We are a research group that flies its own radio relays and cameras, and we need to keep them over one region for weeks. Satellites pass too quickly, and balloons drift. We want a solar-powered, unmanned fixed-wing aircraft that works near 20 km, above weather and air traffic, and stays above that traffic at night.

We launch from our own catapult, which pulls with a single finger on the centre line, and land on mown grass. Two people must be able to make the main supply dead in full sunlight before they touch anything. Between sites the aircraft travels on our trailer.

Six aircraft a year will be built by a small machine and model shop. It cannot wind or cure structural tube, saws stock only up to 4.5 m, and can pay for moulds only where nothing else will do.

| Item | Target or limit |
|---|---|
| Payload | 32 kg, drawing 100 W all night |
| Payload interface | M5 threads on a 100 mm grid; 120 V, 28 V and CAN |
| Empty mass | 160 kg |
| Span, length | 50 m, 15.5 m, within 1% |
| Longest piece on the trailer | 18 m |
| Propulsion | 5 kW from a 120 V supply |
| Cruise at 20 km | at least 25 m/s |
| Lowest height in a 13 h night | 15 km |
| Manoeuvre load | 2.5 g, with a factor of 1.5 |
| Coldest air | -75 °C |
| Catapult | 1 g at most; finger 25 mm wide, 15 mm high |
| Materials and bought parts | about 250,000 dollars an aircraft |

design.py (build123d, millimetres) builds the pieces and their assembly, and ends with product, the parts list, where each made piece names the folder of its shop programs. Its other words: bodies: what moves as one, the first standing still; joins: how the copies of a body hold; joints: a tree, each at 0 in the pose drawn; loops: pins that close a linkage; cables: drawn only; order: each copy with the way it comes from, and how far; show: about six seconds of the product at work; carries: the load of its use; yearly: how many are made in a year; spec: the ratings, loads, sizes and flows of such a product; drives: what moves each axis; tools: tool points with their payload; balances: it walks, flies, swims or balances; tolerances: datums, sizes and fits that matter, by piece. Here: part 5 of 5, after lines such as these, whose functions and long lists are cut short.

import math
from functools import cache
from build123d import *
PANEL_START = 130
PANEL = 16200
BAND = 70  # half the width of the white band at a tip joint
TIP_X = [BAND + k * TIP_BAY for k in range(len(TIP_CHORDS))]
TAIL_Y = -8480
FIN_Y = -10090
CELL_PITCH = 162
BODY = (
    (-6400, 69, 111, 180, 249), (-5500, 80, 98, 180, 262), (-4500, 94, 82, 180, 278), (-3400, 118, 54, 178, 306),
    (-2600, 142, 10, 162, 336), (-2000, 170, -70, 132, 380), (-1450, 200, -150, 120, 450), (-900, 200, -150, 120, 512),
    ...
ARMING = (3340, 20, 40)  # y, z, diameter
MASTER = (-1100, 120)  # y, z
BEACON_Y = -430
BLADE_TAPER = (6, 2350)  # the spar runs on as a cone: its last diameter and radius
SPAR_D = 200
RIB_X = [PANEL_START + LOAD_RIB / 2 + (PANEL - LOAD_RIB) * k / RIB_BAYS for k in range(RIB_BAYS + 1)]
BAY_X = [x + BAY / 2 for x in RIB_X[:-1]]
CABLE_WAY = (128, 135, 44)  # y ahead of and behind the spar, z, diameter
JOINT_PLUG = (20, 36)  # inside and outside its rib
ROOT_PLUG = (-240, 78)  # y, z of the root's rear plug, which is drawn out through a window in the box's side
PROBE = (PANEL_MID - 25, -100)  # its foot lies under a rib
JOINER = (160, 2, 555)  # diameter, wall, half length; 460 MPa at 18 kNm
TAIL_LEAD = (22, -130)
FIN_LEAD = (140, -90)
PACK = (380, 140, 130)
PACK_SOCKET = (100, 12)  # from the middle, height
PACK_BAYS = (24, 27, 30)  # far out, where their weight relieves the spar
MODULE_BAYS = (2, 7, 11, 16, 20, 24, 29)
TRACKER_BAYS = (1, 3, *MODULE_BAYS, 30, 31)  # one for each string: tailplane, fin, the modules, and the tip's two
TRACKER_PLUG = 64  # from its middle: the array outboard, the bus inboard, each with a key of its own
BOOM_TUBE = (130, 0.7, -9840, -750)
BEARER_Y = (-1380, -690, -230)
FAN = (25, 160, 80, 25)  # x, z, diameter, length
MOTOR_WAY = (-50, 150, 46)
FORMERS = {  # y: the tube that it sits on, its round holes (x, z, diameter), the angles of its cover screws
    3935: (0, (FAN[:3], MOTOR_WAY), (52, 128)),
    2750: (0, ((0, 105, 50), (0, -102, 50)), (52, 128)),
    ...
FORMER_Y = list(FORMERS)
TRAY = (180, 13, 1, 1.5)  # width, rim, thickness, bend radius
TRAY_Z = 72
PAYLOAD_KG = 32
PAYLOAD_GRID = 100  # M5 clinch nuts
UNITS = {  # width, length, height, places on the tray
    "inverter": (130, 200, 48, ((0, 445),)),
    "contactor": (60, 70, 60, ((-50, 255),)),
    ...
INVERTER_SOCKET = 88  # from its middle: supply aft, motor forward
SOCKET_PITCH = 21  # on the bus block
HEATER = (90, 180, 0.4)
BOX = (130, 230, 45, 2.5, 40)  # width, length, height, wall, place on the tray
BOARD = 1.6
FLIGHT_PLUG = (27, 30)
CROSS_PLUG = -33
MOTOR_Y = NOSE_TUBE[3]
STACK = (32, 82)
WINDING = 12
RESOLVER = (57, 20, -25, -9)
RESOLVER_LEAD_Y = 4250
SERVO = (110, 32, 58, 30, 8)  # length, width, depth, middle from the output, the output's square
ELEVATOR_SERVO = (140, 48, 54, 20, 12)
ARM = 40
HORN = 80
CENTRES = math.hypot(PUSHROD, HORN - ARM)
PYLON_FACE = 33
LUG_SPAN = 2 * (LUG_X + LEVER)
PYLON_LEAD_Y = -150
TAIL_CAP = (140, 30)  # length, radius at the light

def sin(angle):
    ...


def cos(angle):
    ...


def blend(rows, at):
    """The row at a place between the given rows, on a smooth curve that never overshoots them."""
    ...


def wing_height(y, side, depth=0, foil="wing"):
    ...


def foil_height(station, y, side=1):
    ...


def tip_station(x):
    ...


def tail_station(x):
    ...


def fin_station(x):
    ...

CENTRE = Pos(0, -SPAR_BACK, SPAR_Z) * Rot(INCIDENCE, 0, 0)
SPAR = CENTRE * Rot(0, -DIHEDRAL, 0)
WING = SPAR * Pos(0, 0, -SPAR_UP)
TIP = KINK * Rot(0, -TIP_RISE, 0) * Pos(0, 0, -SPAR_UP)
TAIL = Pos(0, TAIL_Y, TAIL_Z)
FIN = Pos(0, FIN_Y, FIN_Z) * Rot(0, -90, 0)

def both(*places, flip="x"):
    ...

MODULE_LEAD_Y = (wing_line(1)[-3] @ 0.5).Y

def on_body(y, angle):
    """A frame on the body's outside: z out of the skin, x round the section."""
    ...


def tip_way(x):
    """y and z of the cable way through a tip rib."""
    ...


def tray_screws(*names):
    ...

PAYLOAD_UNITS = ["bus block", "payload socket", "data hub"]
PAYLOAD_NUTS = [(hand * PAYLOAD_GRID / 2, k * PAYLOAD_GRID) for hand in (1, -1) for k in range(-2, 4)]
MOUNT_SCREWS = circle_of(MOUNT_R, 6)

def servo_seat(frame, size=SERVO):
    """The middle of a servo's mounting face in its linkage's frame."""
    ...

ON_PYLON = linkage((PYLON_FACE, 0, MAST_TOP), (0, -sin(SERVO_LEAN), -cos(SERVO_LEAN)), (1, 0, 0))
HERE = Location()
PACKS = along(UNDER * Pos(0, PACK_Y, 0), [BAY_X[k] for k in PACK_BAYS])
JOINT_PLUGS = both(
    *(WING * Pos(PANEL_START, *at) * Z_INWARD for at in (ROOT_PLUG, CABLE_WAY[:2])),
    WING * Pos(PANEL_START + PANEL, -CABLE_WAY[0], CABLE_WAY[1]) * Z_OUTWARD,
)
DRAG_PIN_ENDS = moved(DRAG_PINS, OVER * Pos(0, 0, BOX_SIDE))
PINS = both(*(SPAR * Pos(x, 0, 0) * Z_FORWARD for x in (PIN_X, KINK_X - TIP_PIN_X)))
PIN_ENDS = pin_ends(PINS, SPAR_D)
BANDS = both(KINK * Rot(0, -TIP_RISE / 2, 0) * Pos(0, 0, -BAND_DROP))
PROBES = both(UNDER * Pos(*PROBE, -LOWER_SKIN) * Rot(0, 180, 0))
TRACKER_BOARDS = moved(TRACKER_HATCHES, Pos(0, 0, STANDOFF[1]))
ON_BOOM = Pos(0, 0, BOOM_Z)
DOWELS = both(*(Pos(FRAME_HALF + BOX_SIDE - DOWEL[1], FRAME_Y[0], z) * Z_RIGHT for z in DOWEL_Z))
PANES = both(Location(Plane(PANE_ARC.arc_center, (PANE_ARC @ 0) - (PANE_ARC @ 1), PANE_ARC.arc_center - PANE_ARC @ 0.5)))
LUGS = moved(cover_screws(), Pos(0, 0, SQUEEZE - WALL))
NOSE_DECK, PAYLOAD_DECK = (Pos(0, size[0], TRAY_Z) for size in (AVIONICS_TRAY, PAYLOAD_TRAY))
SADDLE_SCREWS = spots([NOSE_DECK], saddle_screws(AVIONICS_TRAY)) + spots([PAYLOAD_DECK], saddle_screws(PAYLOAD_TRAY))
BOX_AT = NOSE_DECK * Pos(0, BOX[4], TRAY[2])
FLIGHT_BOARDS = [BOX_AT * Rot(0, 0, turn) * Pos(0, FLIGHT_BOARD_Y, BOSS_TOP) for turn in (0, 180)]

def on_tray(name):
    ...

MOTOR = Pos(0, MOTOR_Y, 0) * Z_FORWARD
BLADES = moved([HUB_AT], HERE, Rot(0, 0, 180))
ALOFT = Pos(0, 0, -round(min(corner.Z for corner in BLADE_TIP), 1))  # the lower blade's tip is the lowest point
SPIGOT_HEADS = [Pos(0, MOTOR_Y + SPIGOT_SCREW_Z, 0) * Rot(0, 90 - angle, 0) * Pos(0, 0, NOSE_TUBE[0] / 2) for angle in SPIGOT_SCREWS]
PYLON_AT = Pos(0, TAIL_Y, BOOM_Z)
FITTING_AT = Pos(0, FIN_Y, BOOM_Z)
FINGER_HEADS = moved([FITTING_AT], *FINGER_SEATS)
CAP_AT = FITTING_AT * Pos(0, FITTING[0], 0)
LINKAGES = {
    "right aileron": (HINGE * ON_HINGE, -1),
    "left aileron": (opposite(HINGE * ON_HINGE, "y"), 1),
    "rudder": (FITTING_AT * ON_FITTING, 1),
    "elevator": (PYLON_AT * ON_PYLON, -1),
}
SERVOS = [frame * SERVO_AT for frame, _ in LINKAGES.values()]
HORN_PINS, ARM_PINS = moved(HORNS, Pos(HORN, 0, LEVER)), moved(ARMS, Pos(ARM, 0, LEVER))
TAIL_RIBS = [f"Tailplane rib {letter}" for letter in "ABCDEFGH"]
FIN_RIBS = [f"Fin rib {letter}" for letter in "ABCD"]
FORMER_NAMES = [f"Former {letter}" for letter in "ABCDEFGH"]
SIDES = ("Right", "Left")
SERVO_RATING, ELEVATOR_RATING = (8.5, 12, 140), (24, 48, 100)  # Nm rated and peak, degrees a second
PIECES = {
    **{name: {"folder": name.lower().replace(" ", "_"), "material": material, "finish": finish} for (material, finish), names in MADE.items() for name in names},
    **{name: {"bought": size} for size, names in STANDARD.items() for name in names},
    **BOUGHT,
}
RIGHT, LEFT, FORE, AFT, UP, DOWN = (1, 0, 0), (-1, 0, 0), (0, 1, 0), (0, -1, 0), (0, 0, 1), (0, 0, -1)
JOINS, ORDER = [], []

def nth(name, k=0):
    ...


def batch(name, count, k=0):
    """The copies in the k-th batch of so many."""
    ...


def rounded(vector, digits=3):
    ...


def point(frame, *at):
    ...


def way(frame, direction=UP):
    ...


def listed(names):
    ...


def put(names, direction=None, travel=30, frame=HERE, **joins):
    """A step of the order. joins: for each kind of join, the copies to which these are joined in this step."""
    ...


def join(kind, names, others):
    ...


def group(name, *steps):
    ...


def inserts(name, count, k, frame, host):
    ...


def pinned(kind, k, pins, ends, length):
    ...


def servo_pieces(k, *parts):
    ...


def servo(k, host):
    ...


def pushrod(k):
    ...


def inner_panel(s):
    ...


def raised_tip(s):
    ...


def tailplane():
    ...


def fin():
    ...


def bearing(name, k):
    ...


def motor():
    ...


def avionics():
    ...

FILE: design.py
def fuselage():
    frames, saddles, sides = batch("Keel frame", 2), batch("Tray saddle", len(SADDLE_SCREWS) // 2), batch("Box side", 2)
    shells, bearers, blocks = [f"{side} body shell" for side in SIDES], batch("Skid bearer", len(BEARER_Y)), batch("Skid block", 2)
    nose_formers, boom_formers = ([name for name, (on_boom, _, _) in zip(FORMER_NAMES, FORMERS.values()) if on_boom == k] for k in (0, 1))
    box = [put("Centre joiner")]
    for s, side in enumerate((RIGHT, LEFT)):
        drag_pin = [put(nth("Drag pin", s), side, 10), *(put(nth(f"Drag pin {name}", s), UP, 16, DRAG_PIN_ENDS[s]) for name in ("washer", "screw"))]
        box.append(put(group(f"pinned box side {s + 1}", put(sides[s]), *drag_pin), side, JOINER[2]))
    join("glue", sides, "Centre joiner")
    steps = [
        put("Nose tube"),
        put(frames + bearers, AFT, 1250, glue="Nose tube"),
        put("Boom sleeve", AFT, 850, glue=frames),
        put("Launch hook", DOWN, 60),
        put(batch("Keel bolt", 2), RIGHT, 20),
        put(nose_formers, FORE, 4050, glue="Nose tube"),
        put("Inverter fan", FORE, 30, glue=FORMER_NAMES[0]),
        put("Motor bulkhead", FORE, 60, glue="Nose tube"),
        *(put(nth("Spigot screw", k), UP, 10, frame) for k, frame in enumerate(SPIGOT_HEADS)),
        put(saddles, UP, 60, glue="Nose tube"),
        *(inserts("Saddle insert", 2, k, HERE, saddle) for k, saddle in enumerate(saddles)),
        put(group("boom", put("Boom"), put(boom_formers, FORE, 4300, glue="Boom")), AFT, 850),
        *(put(nth("Tube grommet", k), UP, 10, snap=host) for k, host in enumerate(("Nose tube", "Boom"))),
    ]
    join("glue", "Boom", "Boom sleeve")
    hosts = [name for name, (_, _, angles) in zip(FORMER_NAMES, FORMERS.values()) for _ in angles]
    for k, (frame, host) in enumerate(zip(LUGS, hosts)):
        steps += [put(nth("Cover lug", k), UP, 25, frame, glue=host), inserts("Cover insert", 1, k, frame, nth("Cover lug", k))]
    payload_bay = group(
        "payload bay",
        put("Payload tray"),
        put(batch("Payload nut", len(PAYLOAD_NUTS)), DOWN, 5, press="Payload tray"),
        put([nth(name.capitalize(), k) for name in PAYLOAD_UNITS for k in range(len(UNITS[name][3]))], UP),
        put(batch("Bus block screw", len(tray_screws(*PAYLOAD_UNITS))), DOWN, 12),
    )
    glazed = [group(f"glazed shell {s + 1}", put(shells[s]), put(nth("Window pane", s), UP, 20, PANES[s], glue=shells[s])) for s in (0, 1)]
    join("glue", shells, FORMER_NAMES[:-1] + bearers)
    join("glue", shells[0], shells[1])
    return steps + [
        put(group("centre box", *box), UP, 250),
        *(put(nth(name, s), side, 30) for s, side in enumerate((RIGHT, LEFT)) for name in ("Wing bolt", "Slide bush", "Slide bolt")),
        *(put(batch("Box dowel", 2, s), UP, 25, DOWELS[2 * s], press=frames[0]) for s in (0, 1)),
        put(avionics(), UP, 200),
        put(payload_bay, UP, 100),
        put(batch("Tray screw", len(SADDLE_SCREWS)), UP, 12),
        put(glazed[1], LEFT, 500),
        put(glazed[0], RIGHT, 500),
        put([*blocks, "Nose skid"], DOWN, 50, glue=shells),
        put("Skid", DOWN, 70, glue=blocks),
        *(put(nth("Master plug", s), side, 40, glue=shells[s]) for s, side in enumerate((RIGHT, LEFT))),
        put("Arming plug", RIGHT, 40, glue=shells[0]),
        put("Charging socket", LEFT, 40, glue=shells[1]),
        put(motor(), FORE, 40),
        *(put(name, AFT, 20) for name in batch("Mount screw", len(MOUNT_SCREWS))),
    ]


def tail():
    mast = group("mast", put("Mast"), *(put(nth("Pivot bush", s), side, 20, press="Mast") for s, side in enumerate((RIGHT, LEFT))))
    pylon = group("pylon", put("Pylon"), *servo(3, "Pylon"))
    fitting = group(
        "tail fitting",
        put("Tail fitting"),
        *(inserts("Finger insert", 1, k, frame, "Tail fitting") for k, frame in enumerate(FINGER_HEADS)),
        put("Post housing", UP, 130, glue="Tail fitting"),
        put(bearing("Post", 0), DOWN, 20),
        put("Post spacer", UP, 120),
        put(bearing("Post", 1), UP, 20),
        *servo(2, "Tail fitting"),
        put("Tail cap", AFT, glue="Tail fitting"),
        put("Tail light", AFT, glue="Tail cap"),
    )
    join("glue", batch("Post bearing outer ring", 2), "Post housing")
    join("glue", ["Mast", "Pylon", *batch("Boom strap", 2)], "Boom")
    join("glue", "Pylon", "Mast")
    return [
        put(mast, UP, 80), {"put": [pylon], "path": [[0, -60, 0], [0, 0, 80]]}, put("Pylon nose", FORE, 30, glue=["Mast", "Boom"]), put(batch("Boom strap", 2), DOWN, 80),
        put(batch("Strap washer", 4), UP, 5), put(batch("Strap bolt", 4), UP, 30),
        put(fitting, AFT, 80), *(put(nth("Finger screw", k), UP, 15, frame) for k, frame in enumerate(FINGER_HEADS)),
        put(tailplane(), UP, 60), put("Pivot pin", RIGHT, LUG_SPAN + 20), put("Pivot washer", LEFT, 18), put("Pivot nut", LEFT, 18), *pushrod(3),
        put(fin(), UP, 130), put("Post washer", DOWN, 10), put("Post screw", DOWN, 20), *pushrod(2),
    ]


def wing(s):
    frame, bands = both(SPAR, flip="y")[s], [nth("Lower joint band", s), nth("Upper joint band", s)]
    steps, ribs = [], [nth("Wing load rib", 2 * s + 1), nth("Tip load rib", s)]
    for k, (panel, axis) in enumerate(((inner_panel(s), both(CENTRE, flip="y")[s]), (raised_tip(s), frame)), 2 * s):
        steps += [put(panel, RIGHT, 500, axis), *pinned("Joint", k, PINS, PIN_ENDS, SPAR_D)]
    return steps + [
        put(bands[0], DOWN, 100, BANDS[s], glue=ribs),
        put(bands[1], UP, 220, BANDS[s], glue=ribs),
    ]


def finish():
    blades = []
    for k, frame in enumerate(BLADES):
        blade, spar, root = (nth(name, k) for name in ("Blade", "Blade spar", "Blade root"))
        blades.append(group(f"blade {k + 1}", put(spar), put(blade, RIGHT, BLADE_TAPER[1], frame, overmould=spar), put(root, LEFT, 150, frame, glue=spar), put(nth("Pitch pin", k), DOWN, 55, frame, press=root)))
    join("clamp", batch("Blade root", 2), ["Hub base", "Hub cap"])
    propeller = group("propeller", put("Hub base"), *(put(blade, FORE, 40) for blade in blades), put("Hub cap", FORE, 40), put(batch("Clamp screw", 4), FORE, 55))
    return [
        put("Centre fairing", UP, 350), put("Beacon", UP, glue="Centre fairing"), put("Nose hatch", UP, 150), put("Cowl", FORE, 420),
        *(put(nth("Cover screw", k), UP, 15, frame) for k, frame in enumerate(LUGS)),
        put(propeller, FORE), put(batch("Hub bolt", 4), FORE, 95),
        put("Spinner", FORE, 100), put("Spinner washer", FORE, 100), put("Spinner screw", FORE, 120),
    ]


ORDER += [*fuselage(), *tail(), *wing(0), *wing(1), *finish()]


# ---------------------------------------------------------------- axes

THROW = {"right aileron": 20, "left aileron": 20, "rudder": 25, "elevator": 20}
SURFACES = {
    "right aileron": [*batch("Aileron", 2), "Torque tube", "Aileron horn", "Horn pin", "Thrust collar"],
    "left aileron": [*batch("Aileron", 2, 1), *(nth(name, 1) for name in ("Torque tube", "Aileron horn", "Horn pin", "Thrust collar"))],
    "elevator": [
        "Tailplane spar tube", "Tailplane upper skin", "Tailplane belly", *(f"{side} tailplane {name}" for side in SIDES for name in ("lower skin", "cells")), "Elevator horn", "Pivot pin", "Pivot washer", "Pivot nut",
        "Tailplane tape", *(copy for name in ("Tailplane outer tube", "Tailplane lug", "Tailplane load rib", "Tailplane end rib", *TAIL_RIBS) for copy in batch(name, 2)),
    ],
    "rudder": [
        "Fin post", "Post pin", "Post spacer", "Post washer", "Post screw", "Rudder horn", "Fin spar tube", "Fin outer tube", "Fin root rib", *FIN_RIBS, *(f"{side} fin {name}" for side in SIDES for name in ("skin", "cells")),
        *(copy for name in ("Horn screw", "Post bearing inner ring", "Fin step ring") for copy in batch(name, 2)),
    ],
}
BODIES = {
    "airframe": ["Nose tube-1"],
    "propeller": listed([
        "Motor shaft", "Inner spacer", "Nut spacer", "Lock nut", "Resolver rotor", "Rotor spider", "Magnet ring", "Hub base", "Hub cap", "Spinner", "Spinner washer", "Spinner screw", *batch("Hub bolt", 4), *batch("Clamp screw", 4),
        *(copy for name in ("Motor bearing inner ring", "Rotor screw", "Blade", "Blade spar", "Blade root", "Pitch pin") for copy in batch(name, 2)),
    ]),
}


def hinge(name, on, frame, **more):
    return {"name": name, "type": "hinge", "on": on, "moves": name, "at": point(frame), "axis": way(frame), **more}


JOINTS = [hinge("propeller", "airframe", MOTOR)]
DRIVES = [{"joint": "propeller", "by": ["Stator-1", "Magnet ring-1"], "rated": 80, "peak": 120, "speed": 3600}]
LOOPS = []
for number, (axis, (hinge_frame, _)) in enumerate(LINKAGES.items()):
    BODIES[axis] = listed([*SURFACES[axis], nth("Horn link screw", number)])
    BODIES[f"{axis} servo"] = servo_pieces(number, "output", "arm") + [nth(name, number) for name in ("Arm washer", "Arm screw", "Arm link screw")]
    BODIES[f"{axis} pushrod"] = [nth("Pushrod", number)]
    JOINTS += [
        hinge(axis, "airframe", hinge_frame, range=[-THROW[axis], THROW[axis]]),
        hinge(f"{axis} servo", "airframe", SERVOS[number]),
        hinge(f"{axis} pushrod", f"{axis} servo", ARM_PINS[number]),
    ]
    LOOPS.append({"between": [f"{axis} pushrod", axis], "at": point(HORN_PINS[number]), "axis": way(hinge_frame)})
    rated, peak, speed = ELEVATOR_RATING if axis == "elevator" else SERVO_RATING
    # Torque and speed hold at neutral; toward the ends of the throw the linkage gives more torque and less speed.
    DRIVES.append({"joint": axis, "by": servo_pieces(number, "case", "output"), "rated": rated * HORN / ARM, "peak": peak * HORN / ARM, "speed": speed * ARM / HORN})


# ---------------------------------------------------------------- cables
# Arrays, 14.9 kW: each of 22 strings, 77 to 80 V (40 V on the fin), 115 V open and cold, 12 A at most, feeds its own boost tracker.
#   The flight boards set the trackers' limit over CAN, so that the bus takes no more than 100 A.
# Each wing has one trunk of 2 x 6 mm2 for its 11 trackers, 50 A, behind a 63 A fuse in the bus block: a short at its far end draws 1.2 kA and clears
#   in milliseconds. A tracker hangs on it by a crimped spur of 2 x 2.5 mm2, 0.3 m long, and has its own 10 A fuse for 400 V DC.
# Bus, 120 V, 100 A: trackers and packs reach the bus block through the joint plugs. Each way in and out has a fuse: trunks, packs, the contactor and inverter,
#   two converters, the charging socket and the payload socket. The inverter drives the stator (80 A peak) and reads the resolver and the thermistors.
# Rail, 28 V, 28 A, from either converter: each feeds one flight board with its radio and receiver. The first also feeds the inverter's controls, its fan and
#   the avionics heater, the second the transponder; through the bus block both feed the four servos (4 A peak, the elevator's 10 A, with their
#   own drivers and encoders), two probes, beacon, tail light and 3 A for the payload.
# Contactor coil, 28 V, 0.2 A: from the first converter through the arming plug to the coil, and back through the inverter's output, which closes
#   after precharge. Pulling the plug stops the motor and leaves the controls alive. There is no brake: the inverter parks the blades level.
# Master loops: one pole of each master plug closes the switches in that wing's three packs; the other feeds 28 V, 0.25 A along its trunk to the
#   relays that part each array from its tracker. With both plugs pulled the bus is dead, in sunlight too. The arrays' own leads then carry no
#   current, and end in touch-proof sockets.
# Data: each flight board has its own CAN bus and hub, and they watch each other over a cross link. Every port of a hub is a line of its own, isolated
#   and terminated at both ends, 25 m at most at 250 kbit/s. Each servo and the inverter has one line from each hub, for its two channels. A wing's
#   trackers share one line along their trunk, its packs another, and its probe a third, on that side's hub; the payload is on the left one.
# A night at 232 kg, with L/D 35 and 70% from battery to thrust: level flight at CL 1.1 takes 1.47 kW at 15 km and 1.26 kW at 13 km, and
#   systems, heaters and the payload's 100 W take 0.35 kW throughout. From 22 km it glides 3.2 h to 15 km, or 4.6 h to 13 km.
#   A night of 11 h at 15 km takes 15.2 of the packs' 17.7 kWh, and one of 13 h at 13 km 15.1. A day yields some 95 kWh, and takes about 55.
#   To stay at 20 km for 11 h would take 28 kWh, which no pack within this mass holds: it stores the rest as height.

POWER, SIGNAL = "#d9661f plastic", "black rubber"
CABLES = []


def spot(frame, *at):
    return (ALOFT * frame * Pos(*at)).position


def route(frame, *points):
    return [spot(frame, *p) for p in points]


def cable(d, finish, corners, hands=(1,), moving=("airframe", 0)):
    """A cable along straight runs with rounded corners. moving: the body that carries its first points, and how many."""
    for hand in hands:
        points = [Vector(hand * p.X, p.Y, p.Z) for p in corners]
        runs = [b - a for a, b in zip(points, points[1:])]
        through = [(points[0], runs[0], 0)]
        for k, (before, after) in enumerate(zip(runs, runs[1:]), 1):
            room = min(before.length * (0.9 if k == 1 else 0.48), after.length * (0.9 if k == len(runs) - 1 else 0.48))
            reach = min(room, 4.5 * d * math.tan(math.radians(before.get_angle(after)) / 2) + d)
            through += [(points[k] - before.normalized() * reach, before, k), (points[k] + after.normalized() * reach, after, k)]
        through.append((points[-1], runs[-1], len(runs)))
        CABLES.append({"d": d, "finish": finish, "through": [[moving[0] if k < moving[1] else "airframe", rounded(p, 1), rounded(run.normalized())] for p, run, k in through]})


def socket(name, x, rise, k=0, y=0):
    """Down into a cased unit's socket."""
    height = UNITS[name][2]
    return route(on_tray(name)[k], (x, y, height + rise), (x, y, height))


def bus_block(column, row, rise):
    """Down into one of its 21 sockets; columns count from the middle to the right, rows forward."""
    return socket("bus block", column * SOCKET_PITCH, rise, y=row * SOCKET_PITCH)


def tracker_plug(k, end):
    return route(TRACKER_BOARDS[k], *((end * TRACKER_PLUG, 0, BOARD + z) for z in (70, 1)))


def in_way(lane, *xs, hand=-1):
    """Along one of the wing's cable ways: lanes 0 to 11 lie round its rim, 12 to 15 near its middle."""
    radius, angle = (16, 30 * lane) if lane < 12 else (7, 90 * lane)
    return route(WING, *((x, hand * CABLE_WAY[0] + radius * cos(angle), CABLE_WAY[1] + radius * sin(angle)) for x in xs))


def from_plug(k, along, *way):
    """Out of the side of a joint plug, whose y points down at the root."""
    return route(JOINT_PLUGS[k], *((*tuple(Vector(way).normalized() * reach)[:2], along) for reach in (CABLE_WAY[2] / 2 - 2, Vector(way).length)))


def into_box(y, z, reach):
    """Out of the back of the root's rear plug, and through the window in the box's side."""
    return route(JOINT_PLUGS[0], *((y, -z, JOINT_PLUG[1] + run) for run in (0, reach)))


def to_root(lane):
    """From the rear cable way at the first rib to the back of the root's rear plug."""
    spread = in_way(lane, 0)[0] - spot(WING, 0, -CABLE_WAY[0], CABLE_WAY[1])
    return in_way(lane, RIB_X[1] - 70) + [p + spread * 0.8 for p in route(WING, *((PANEL_START + JOINT_PLUG[0] + x, *ROOT_PLUG) for x in (80, 0)))]


def wing_cables():
    pair, inboard, outboard = (1, -1), PANEL_START + JOINT_PLUG[0], PANEL_START + PANEL - JOINT_PLUG[0]
    trunk = to_root(7)
    cable(9, POWER, tracker_plug(len(TRACKER_BAYS) - 1, 1)[::-1] + in_way(7, BAY_X[TRACKER_BAYS[-1]] - 170) + trunk, pair)
    for k, bay in enumerate(TRACKER_BAYS):
        x = BAY_X[bay]
        if bay != TRACKER_BAYS[-1]:
            cable(6, POWER, tracker_plug(k, 1)[::-1] + in_way(7, x - 170, x - 220), pair)
        if bay in MODULE_BAYS:
            cable(4, POWER, route(WING, *((x, MODULE_LEAD_Y, wing_height(MODULE_LEAD_Y, 1) + z) for z in (0.5, -60))) + tracker_plug(k, -1), pair)
        elif k < 2:
            cable(4, POWER, to_root(11 - k)[::-1] + in_way(11 - k, x) + tracker_plug(k, -1), pair)
        else:
            cable(4, POWER, in_way(12 + bay % 2, outboard, x + TRACKER_PLUG + 70) + tracker_plug(k, -1), pair)
    cable(6, SIGNAL, in_way(14, outboard) + to_root(14), pair)
    cable(4, SIGNAL, route(PROBES[0], (0, 0, 0), (0, 0, -12)) + route(WING, (PROBE[0], -170, 10), (PROBE[0], -170, 100)) + in_way(3, PROBE[0] - 100) + to_root(3), pair)

    x, (y, z) = BAND + CELL_PITCH / 2, (-CABLE_WAY[0], CABLE_WAY[1])
    to_plug = lambda dy, dz: route(TIP, (BAND - 15, y + dy, z + dz)) + route(JOINT_PLUGS[2], *((dy, dz, JOINT_PLUG[1] + rise) for rise in (20, 0)))
    for dy in (-4, 4):
        cable(4, POWER, route(TIP, (x, y + dy, foil_height(tip_station(x), y) + 0.5), (x, y + dy, z + 6)) + to_plug(dy, 6), pair)
    middle = SERVO[3]
    servo_lead = route(SERVOS[0], (middle, 0, -SERVO[2]), (middle, 0, -SERVO[2] - 200))
    along_tip = [spot(TIP, x, *tip_way(x)) for x in (TIP_X[5] + 150, TIP_X[1] - 200)]
    cable(6, SIGNAL, servo_lead + along_tip + route(TIP, (400, y, z - 6)) + to_plug(0, -6), pair)

    terminal = lambda k, end: route(PACKS[k], *((end * PACK_SOCKET[0], 0, PACK[2] + PACK_SOCKET[1] + z) for z in (0, 55)))
    for k, bay in enumerate(PACK_BAYS):
        onward = in_way(12, BAY_X[PACK_BAYS[k - 1]] + PACK_SOCKET[0] + 80, hand=1) + terminal(k - 1, 1)[::-1] if k else in_way(12, inboard, hand=1)
        cable(9, POWER, terminal(k, -1) + in_way(12, BAY_X[bay] - PACK_SOCKET[0] - 80, hand=1) + onward, pair)

    cable(11, POWER, into_box(0, 0, 52) + route(HERE, (38, -700, 290), (50, -640, 170)) + bus_block(3, -1, 57), pair)
    cable(9, POWER, from_plug(1, 22, 0, 100) + bus_block(3, 0, 80), pair)
    reach = blend(BODY, MASTER[0])[0] - 30
    cable(4, SIGNAL, route(HERE, (reach, *MASTER), (125, *MASTER), (125, -480, MASTER[1])) + bus_block(2, -1, 28), pair)


def tail_cables():
    def boom(x, z, y):
        return route(ON_BOOM, (x, y, z), (x, BOOM_TUBE[3] + 50, z))

    def out_of_pylon(x, y, z):
        return route(PYLON_AT, (x, y + PYLON_LEAD_Y, 120), (x, y + PYLON_LEAD_Y, z))

    def to_wing(side, dy):
        """Up between the box's sides to the root's rear plug."""
        points = route(HERE, (20 + dy, -700, 325)) + into_box(dy, 13, 70 - dy)[::-1]
        return [Vector(side * p.X, p.Y, p.Z) for p in points]

    for side in (1, -1):
        x, y = side * TAIL_LEAD[0], TAIL_LEAD[1]
        inside = route(TAIL, (x, y, foil_height(tail_station(x), y) + 0.5), (x, y, 20), (side * 3, y, -20), (side * 3, y, -70))
        loop = route(PYLON_AT, (side * 3, y - 75, 340), (side * 3, PYLON_LEAD_Y - 5, 300))
        cable(4, POWER, inside + loop + out_of_pylon(side * 3, -5, -20) + boom(side * 14, -20, TAIL_Y + 100) + to_wing(side, -4), moving=("elevator", 4))
    for side in (1, -1):
        x, y = FIN_LEAD
        inside = route(FIN, (x, y, -side * (foil_height(fin_station(x), y) + 0.5)), (x, y, -side * 3), (x - 70, y - 45, -side * 3), (25, y, -side * 3))
        through_cap = route(FITTING_AT, (side * 3, y, 50), (side * 3, y, -20), (side * 42, -40, -20), (side * 42, 320, -20))
        cable(4, POWER, inside + through_cap + boom(side * 26, -20, FIN_Y + 450) + to_wing(side, 4), moving=("rudder", 4))
    seat = servo_seat(PYLON_AT * ON_PYLON, ELEVATOR_SERVO) * Pos(0, 0, -PYLON_FACE)
    cable(6, SIGNAL, route(seat, *((0, ELEVATOR_SERVO[1] / 2 + y, 0) for y in (0, 45))) + out_of_pylon(0, 5, -32) + boom(5, -32, TAIL_Y + 100) + bus_block(1, -1, 35))
    cable(6, SIGNAL, route(FITTING_AT, (0, CENTRES + SERVO[0] / 2 - SERVO[3], 25), (0, 330, 25)) + boom(-5, -32, FIN_Y + 450) + bus_block(-1, -1, 35))
    light = route(CAP_AT, (0, -TAIL_CAP[0], 0), (0, -100, 0)) + route(FITTING_AT, (38, -40, -32), (38, 320, -32))
    cable(3, SIGNAL, light + boom(0, -42, FIN_Y + 450) + bus_block(1, 0, 55))
    cable(3, SIGNAL, route(on_body(BEACON_Y, 90), (0, 0, 0), (0, 0, -60)) + bus_block(-1, 0, 120))


def nose_cables():
    def trunk(column, row, x, z):
        """From the bus block, beside the payload and through three formers."""
        side = math.copysign(TRAY[0] / 2 + 20, x) + x
        return bus_block(column, row, z - 45)[::-1] + route(HERE, (side, -230, z + 20), (side, 230, z), (x, 340, z), (x, FORMER_Y[1] + 60, z), (x, 2950, z + 55))

    def flight_plug(k, x):
        """Through the notch in the box's end wall."""
        return route(FLIGHT_BOARDS[k], (x, 95, 24), (x, FLIGHT_PLUG[1], 24), (x, FLIGHT_PLUG[1], BOARD + 1))

    def flank(hand, dy):
        """Out of the back of the arming plug or the charging socket."""
        y, z = ARMING[0] + dy, ARMING[1]
        return route(HERE, (hand * (blend(BODY, ARMING[0])[0] - 30), y, z), (hand * 104, y, z), (hand * 104, y, 150))

    over_box = lambda x, z, *ys: route(BOX_AT, *((x, y, BOX[2] + z) for y in ys))
    inverter = lambda x, rise, end: socket("inverter", x, rise, y=end * INVERTER_SOCKET)

    cable(11, POWER, trunk(-3, 1, -8, 116) + route(HERE, (-30, 3480, 180)) + socket("contactor", -12, 48))
    cable(10, POWER, socket("contactor", 4, 40)[::-1] + inverter(-45, 52, -1))
    for k, hand in enumerate((1, -1)):
        ahead = lambda x: route(HERE, (x, 3480, 165)) * (k == 0)
        cable(5, POWER, trunk(hand, 1, hand * 16, 101) + ahead(20) + socket("converter", -18, 55, k))
        cable(7, SIGNAL, trunk(2 * hand, 1, hand * 6, 91) + ahead(32) + socket("converter", 16, 45, k))
    cable(7, POWER, trunk(3, 1, 7, 116)[:-1] + route(HERE, (0, 2950, 140), (-95, 3180, 140)) + flank(-1, 0)[::-1])
    cable(6, POWER, bus_block(0, 1, 40)[::-1] + socket("payload socket", 0, 50))
    for k, hand in enumerate((1, -1)):
        cable(8, SIGNAL, bus_block(2 * hand, 0, 42)[::-1] + socket("data hub", -8 * hand, 58, k))

    # The contactor's coil
    cable(4, SIGNAL, socket("converter", 10, 47, y=-5)[::-1] + flank(1, 6)[::-1])
    cable(4, SIGNAL, flank(1, -6) + socket("contactor", 18, 17, y=-5))
    cable(4, SIGNAL, socket("contactor", 18, 22, y=5)[::-1] + inverter(-20, 34, -1))

    cable(4, SIGNAL, socket("converter", 6, 46, y=5)[::-1] + inverter(45, 28, -1))
    to_motor = lambda x, z: route(HERE, *((MOTOR_WAY[0] + x, FORMER_Y[0] + y, MOTOR_WAY[1] + z) for y in (-15, 60)))
    for x in (-8, 0, 8):
        cable(6, POWER, inverter(MOTOR_WAY[0] + 3 + x, 29, 1)[::-1] + to_motor(3 + x, 0)[1:] + route(MOTOR, (x, -94, -60), (x, -94, STACK[0] - WINDING)))
    resolver = route(HERE, (0, RESOLVER_LEAD_Y, 85), (0, RESOLVER_LEAD_Y, 23), (0, MOTOR_Y + RESOLVER[2], 23))
    cable(4, SIGNAL, inverter(-30, 18, 1)[::-1] + to_motor(12, -11) + resolver)
    cable(3, SIGNAL, inverter(FAN[0], FAN[1] - TRAY_Z - TRAY[2] - UNITS["inverter"][2], 1)[::-1] + route(HERE, (FAN[0], FORMER_Y[0] - FAN[3] / 2, FAN[1])))

    cable(4, SIGNAL, socket("converter", 2, 28)[::-1] + flight_plug(0, FLIGHT_PLUG[0]))
    cable(4, SIGNAL, socket("converter", 2, 28, 1)[::-1] + over_box(-FLIGHT_PLUG[0], 13, -260, -175) + flight_plug(1, FLIGHT_PLUG[0]))
    cable(4, SIGNAL, socket("converter", -8, 20, 1, -5)[::-1] + socket("transponder", 0, 20))
    cable(3, SIGNAL, socket("converter", -8, 25)[::-1] + over_box(14, -2, 135, HEATER[1] / 2))
    cable(3, SIGNAL, route(FLIGHT_BOARDS[0], *((0, CROSS_PLUG, BOARD + z) for z in (1, 24))) + route(FLIGHT_BOARDS[1], *((0, CROSS_PLUG, BOARD + z) for z in (24, 1))))
    for name, x in (("radio", 0), ("receiver", -FLIGHT_PLUG[0])):
        lift = 15 + 5 * bool(x)
        cable(4, SIGNAL, socket(name, 12, 75 - UNITS[name][2], 1)[::-1] + over_box(x, lift, -110, 170) + over_box(x, -11, 170) + flight_plug(0, x)[1:])
        cable(4, SIGNAL, socket(name, -18, 45 - UNITS[name][2])[::-1] + flight_plug(1, x))


wing_cables()
tail_cables()
nose_cables()

product = {
    "name": "Solar stratospheric drone",
    "yearly": 6,
    "pieces": PIECES,
    "bodies": BODIES,
    "joins": JOINS,
    "joints": JOINTS,
    "loops": LOOPS,
    "drives": DRIVES,
    # It flies with the payload or with ballast in its place: the centre of gravity then lies at y = -740, the neutral point at -1140 with the boom bent.
    "tools": [{"on": "Payload tray-1", "at": point(PAYLOAD_DECK, 0, PAYLOAD_GRID / 2, 60), "payload_kg": PAYLOAD_KG}],
    "carries": [{"on": ["Payload tray-1"], "newtons": round(PAYLOAD_KG * 9.81)}],
    "balances": True,  # it flies
    "tolerances": {"together": [["Keel frame", "Box side"]]},  # the dowels' holes are reamed through both
    "cables": CABLES,
    "order": ORDER,
    "show": [
        {"move": {"propeller": 720}, "seconds": 1, "steady": True},
        {"move": {"propeller": 1800, "elevator": 12}, "seconds": 1.2, "steady": True},
        {"move": {"propeller": 2880, "elevator": -6, "right aileron": 18, "left aileron": -18, "rudder": 20}, "seconds": 1.2, "steady": True},
        {"move": {"propeller": 4320, "elevator": -12, "right aileron": -18, "left aileron": 18, "rudder": -20}, "seconds": 1.6, "steady": True},
        {"move": {"propeller": 5400, "elevator": 0, "right aileron": 0, "left aileron": 0, "rudder": 0}, "seconds": 1.2, "steady": True},
    ],
    "spec": {"grams": 160000, "size": [50000, 15500, None], "volts": 120, "watts": 5000, "hot": {pack: 35 for pack in batch("Battery pack", 2 * len(PACK_BAYS))}},
}
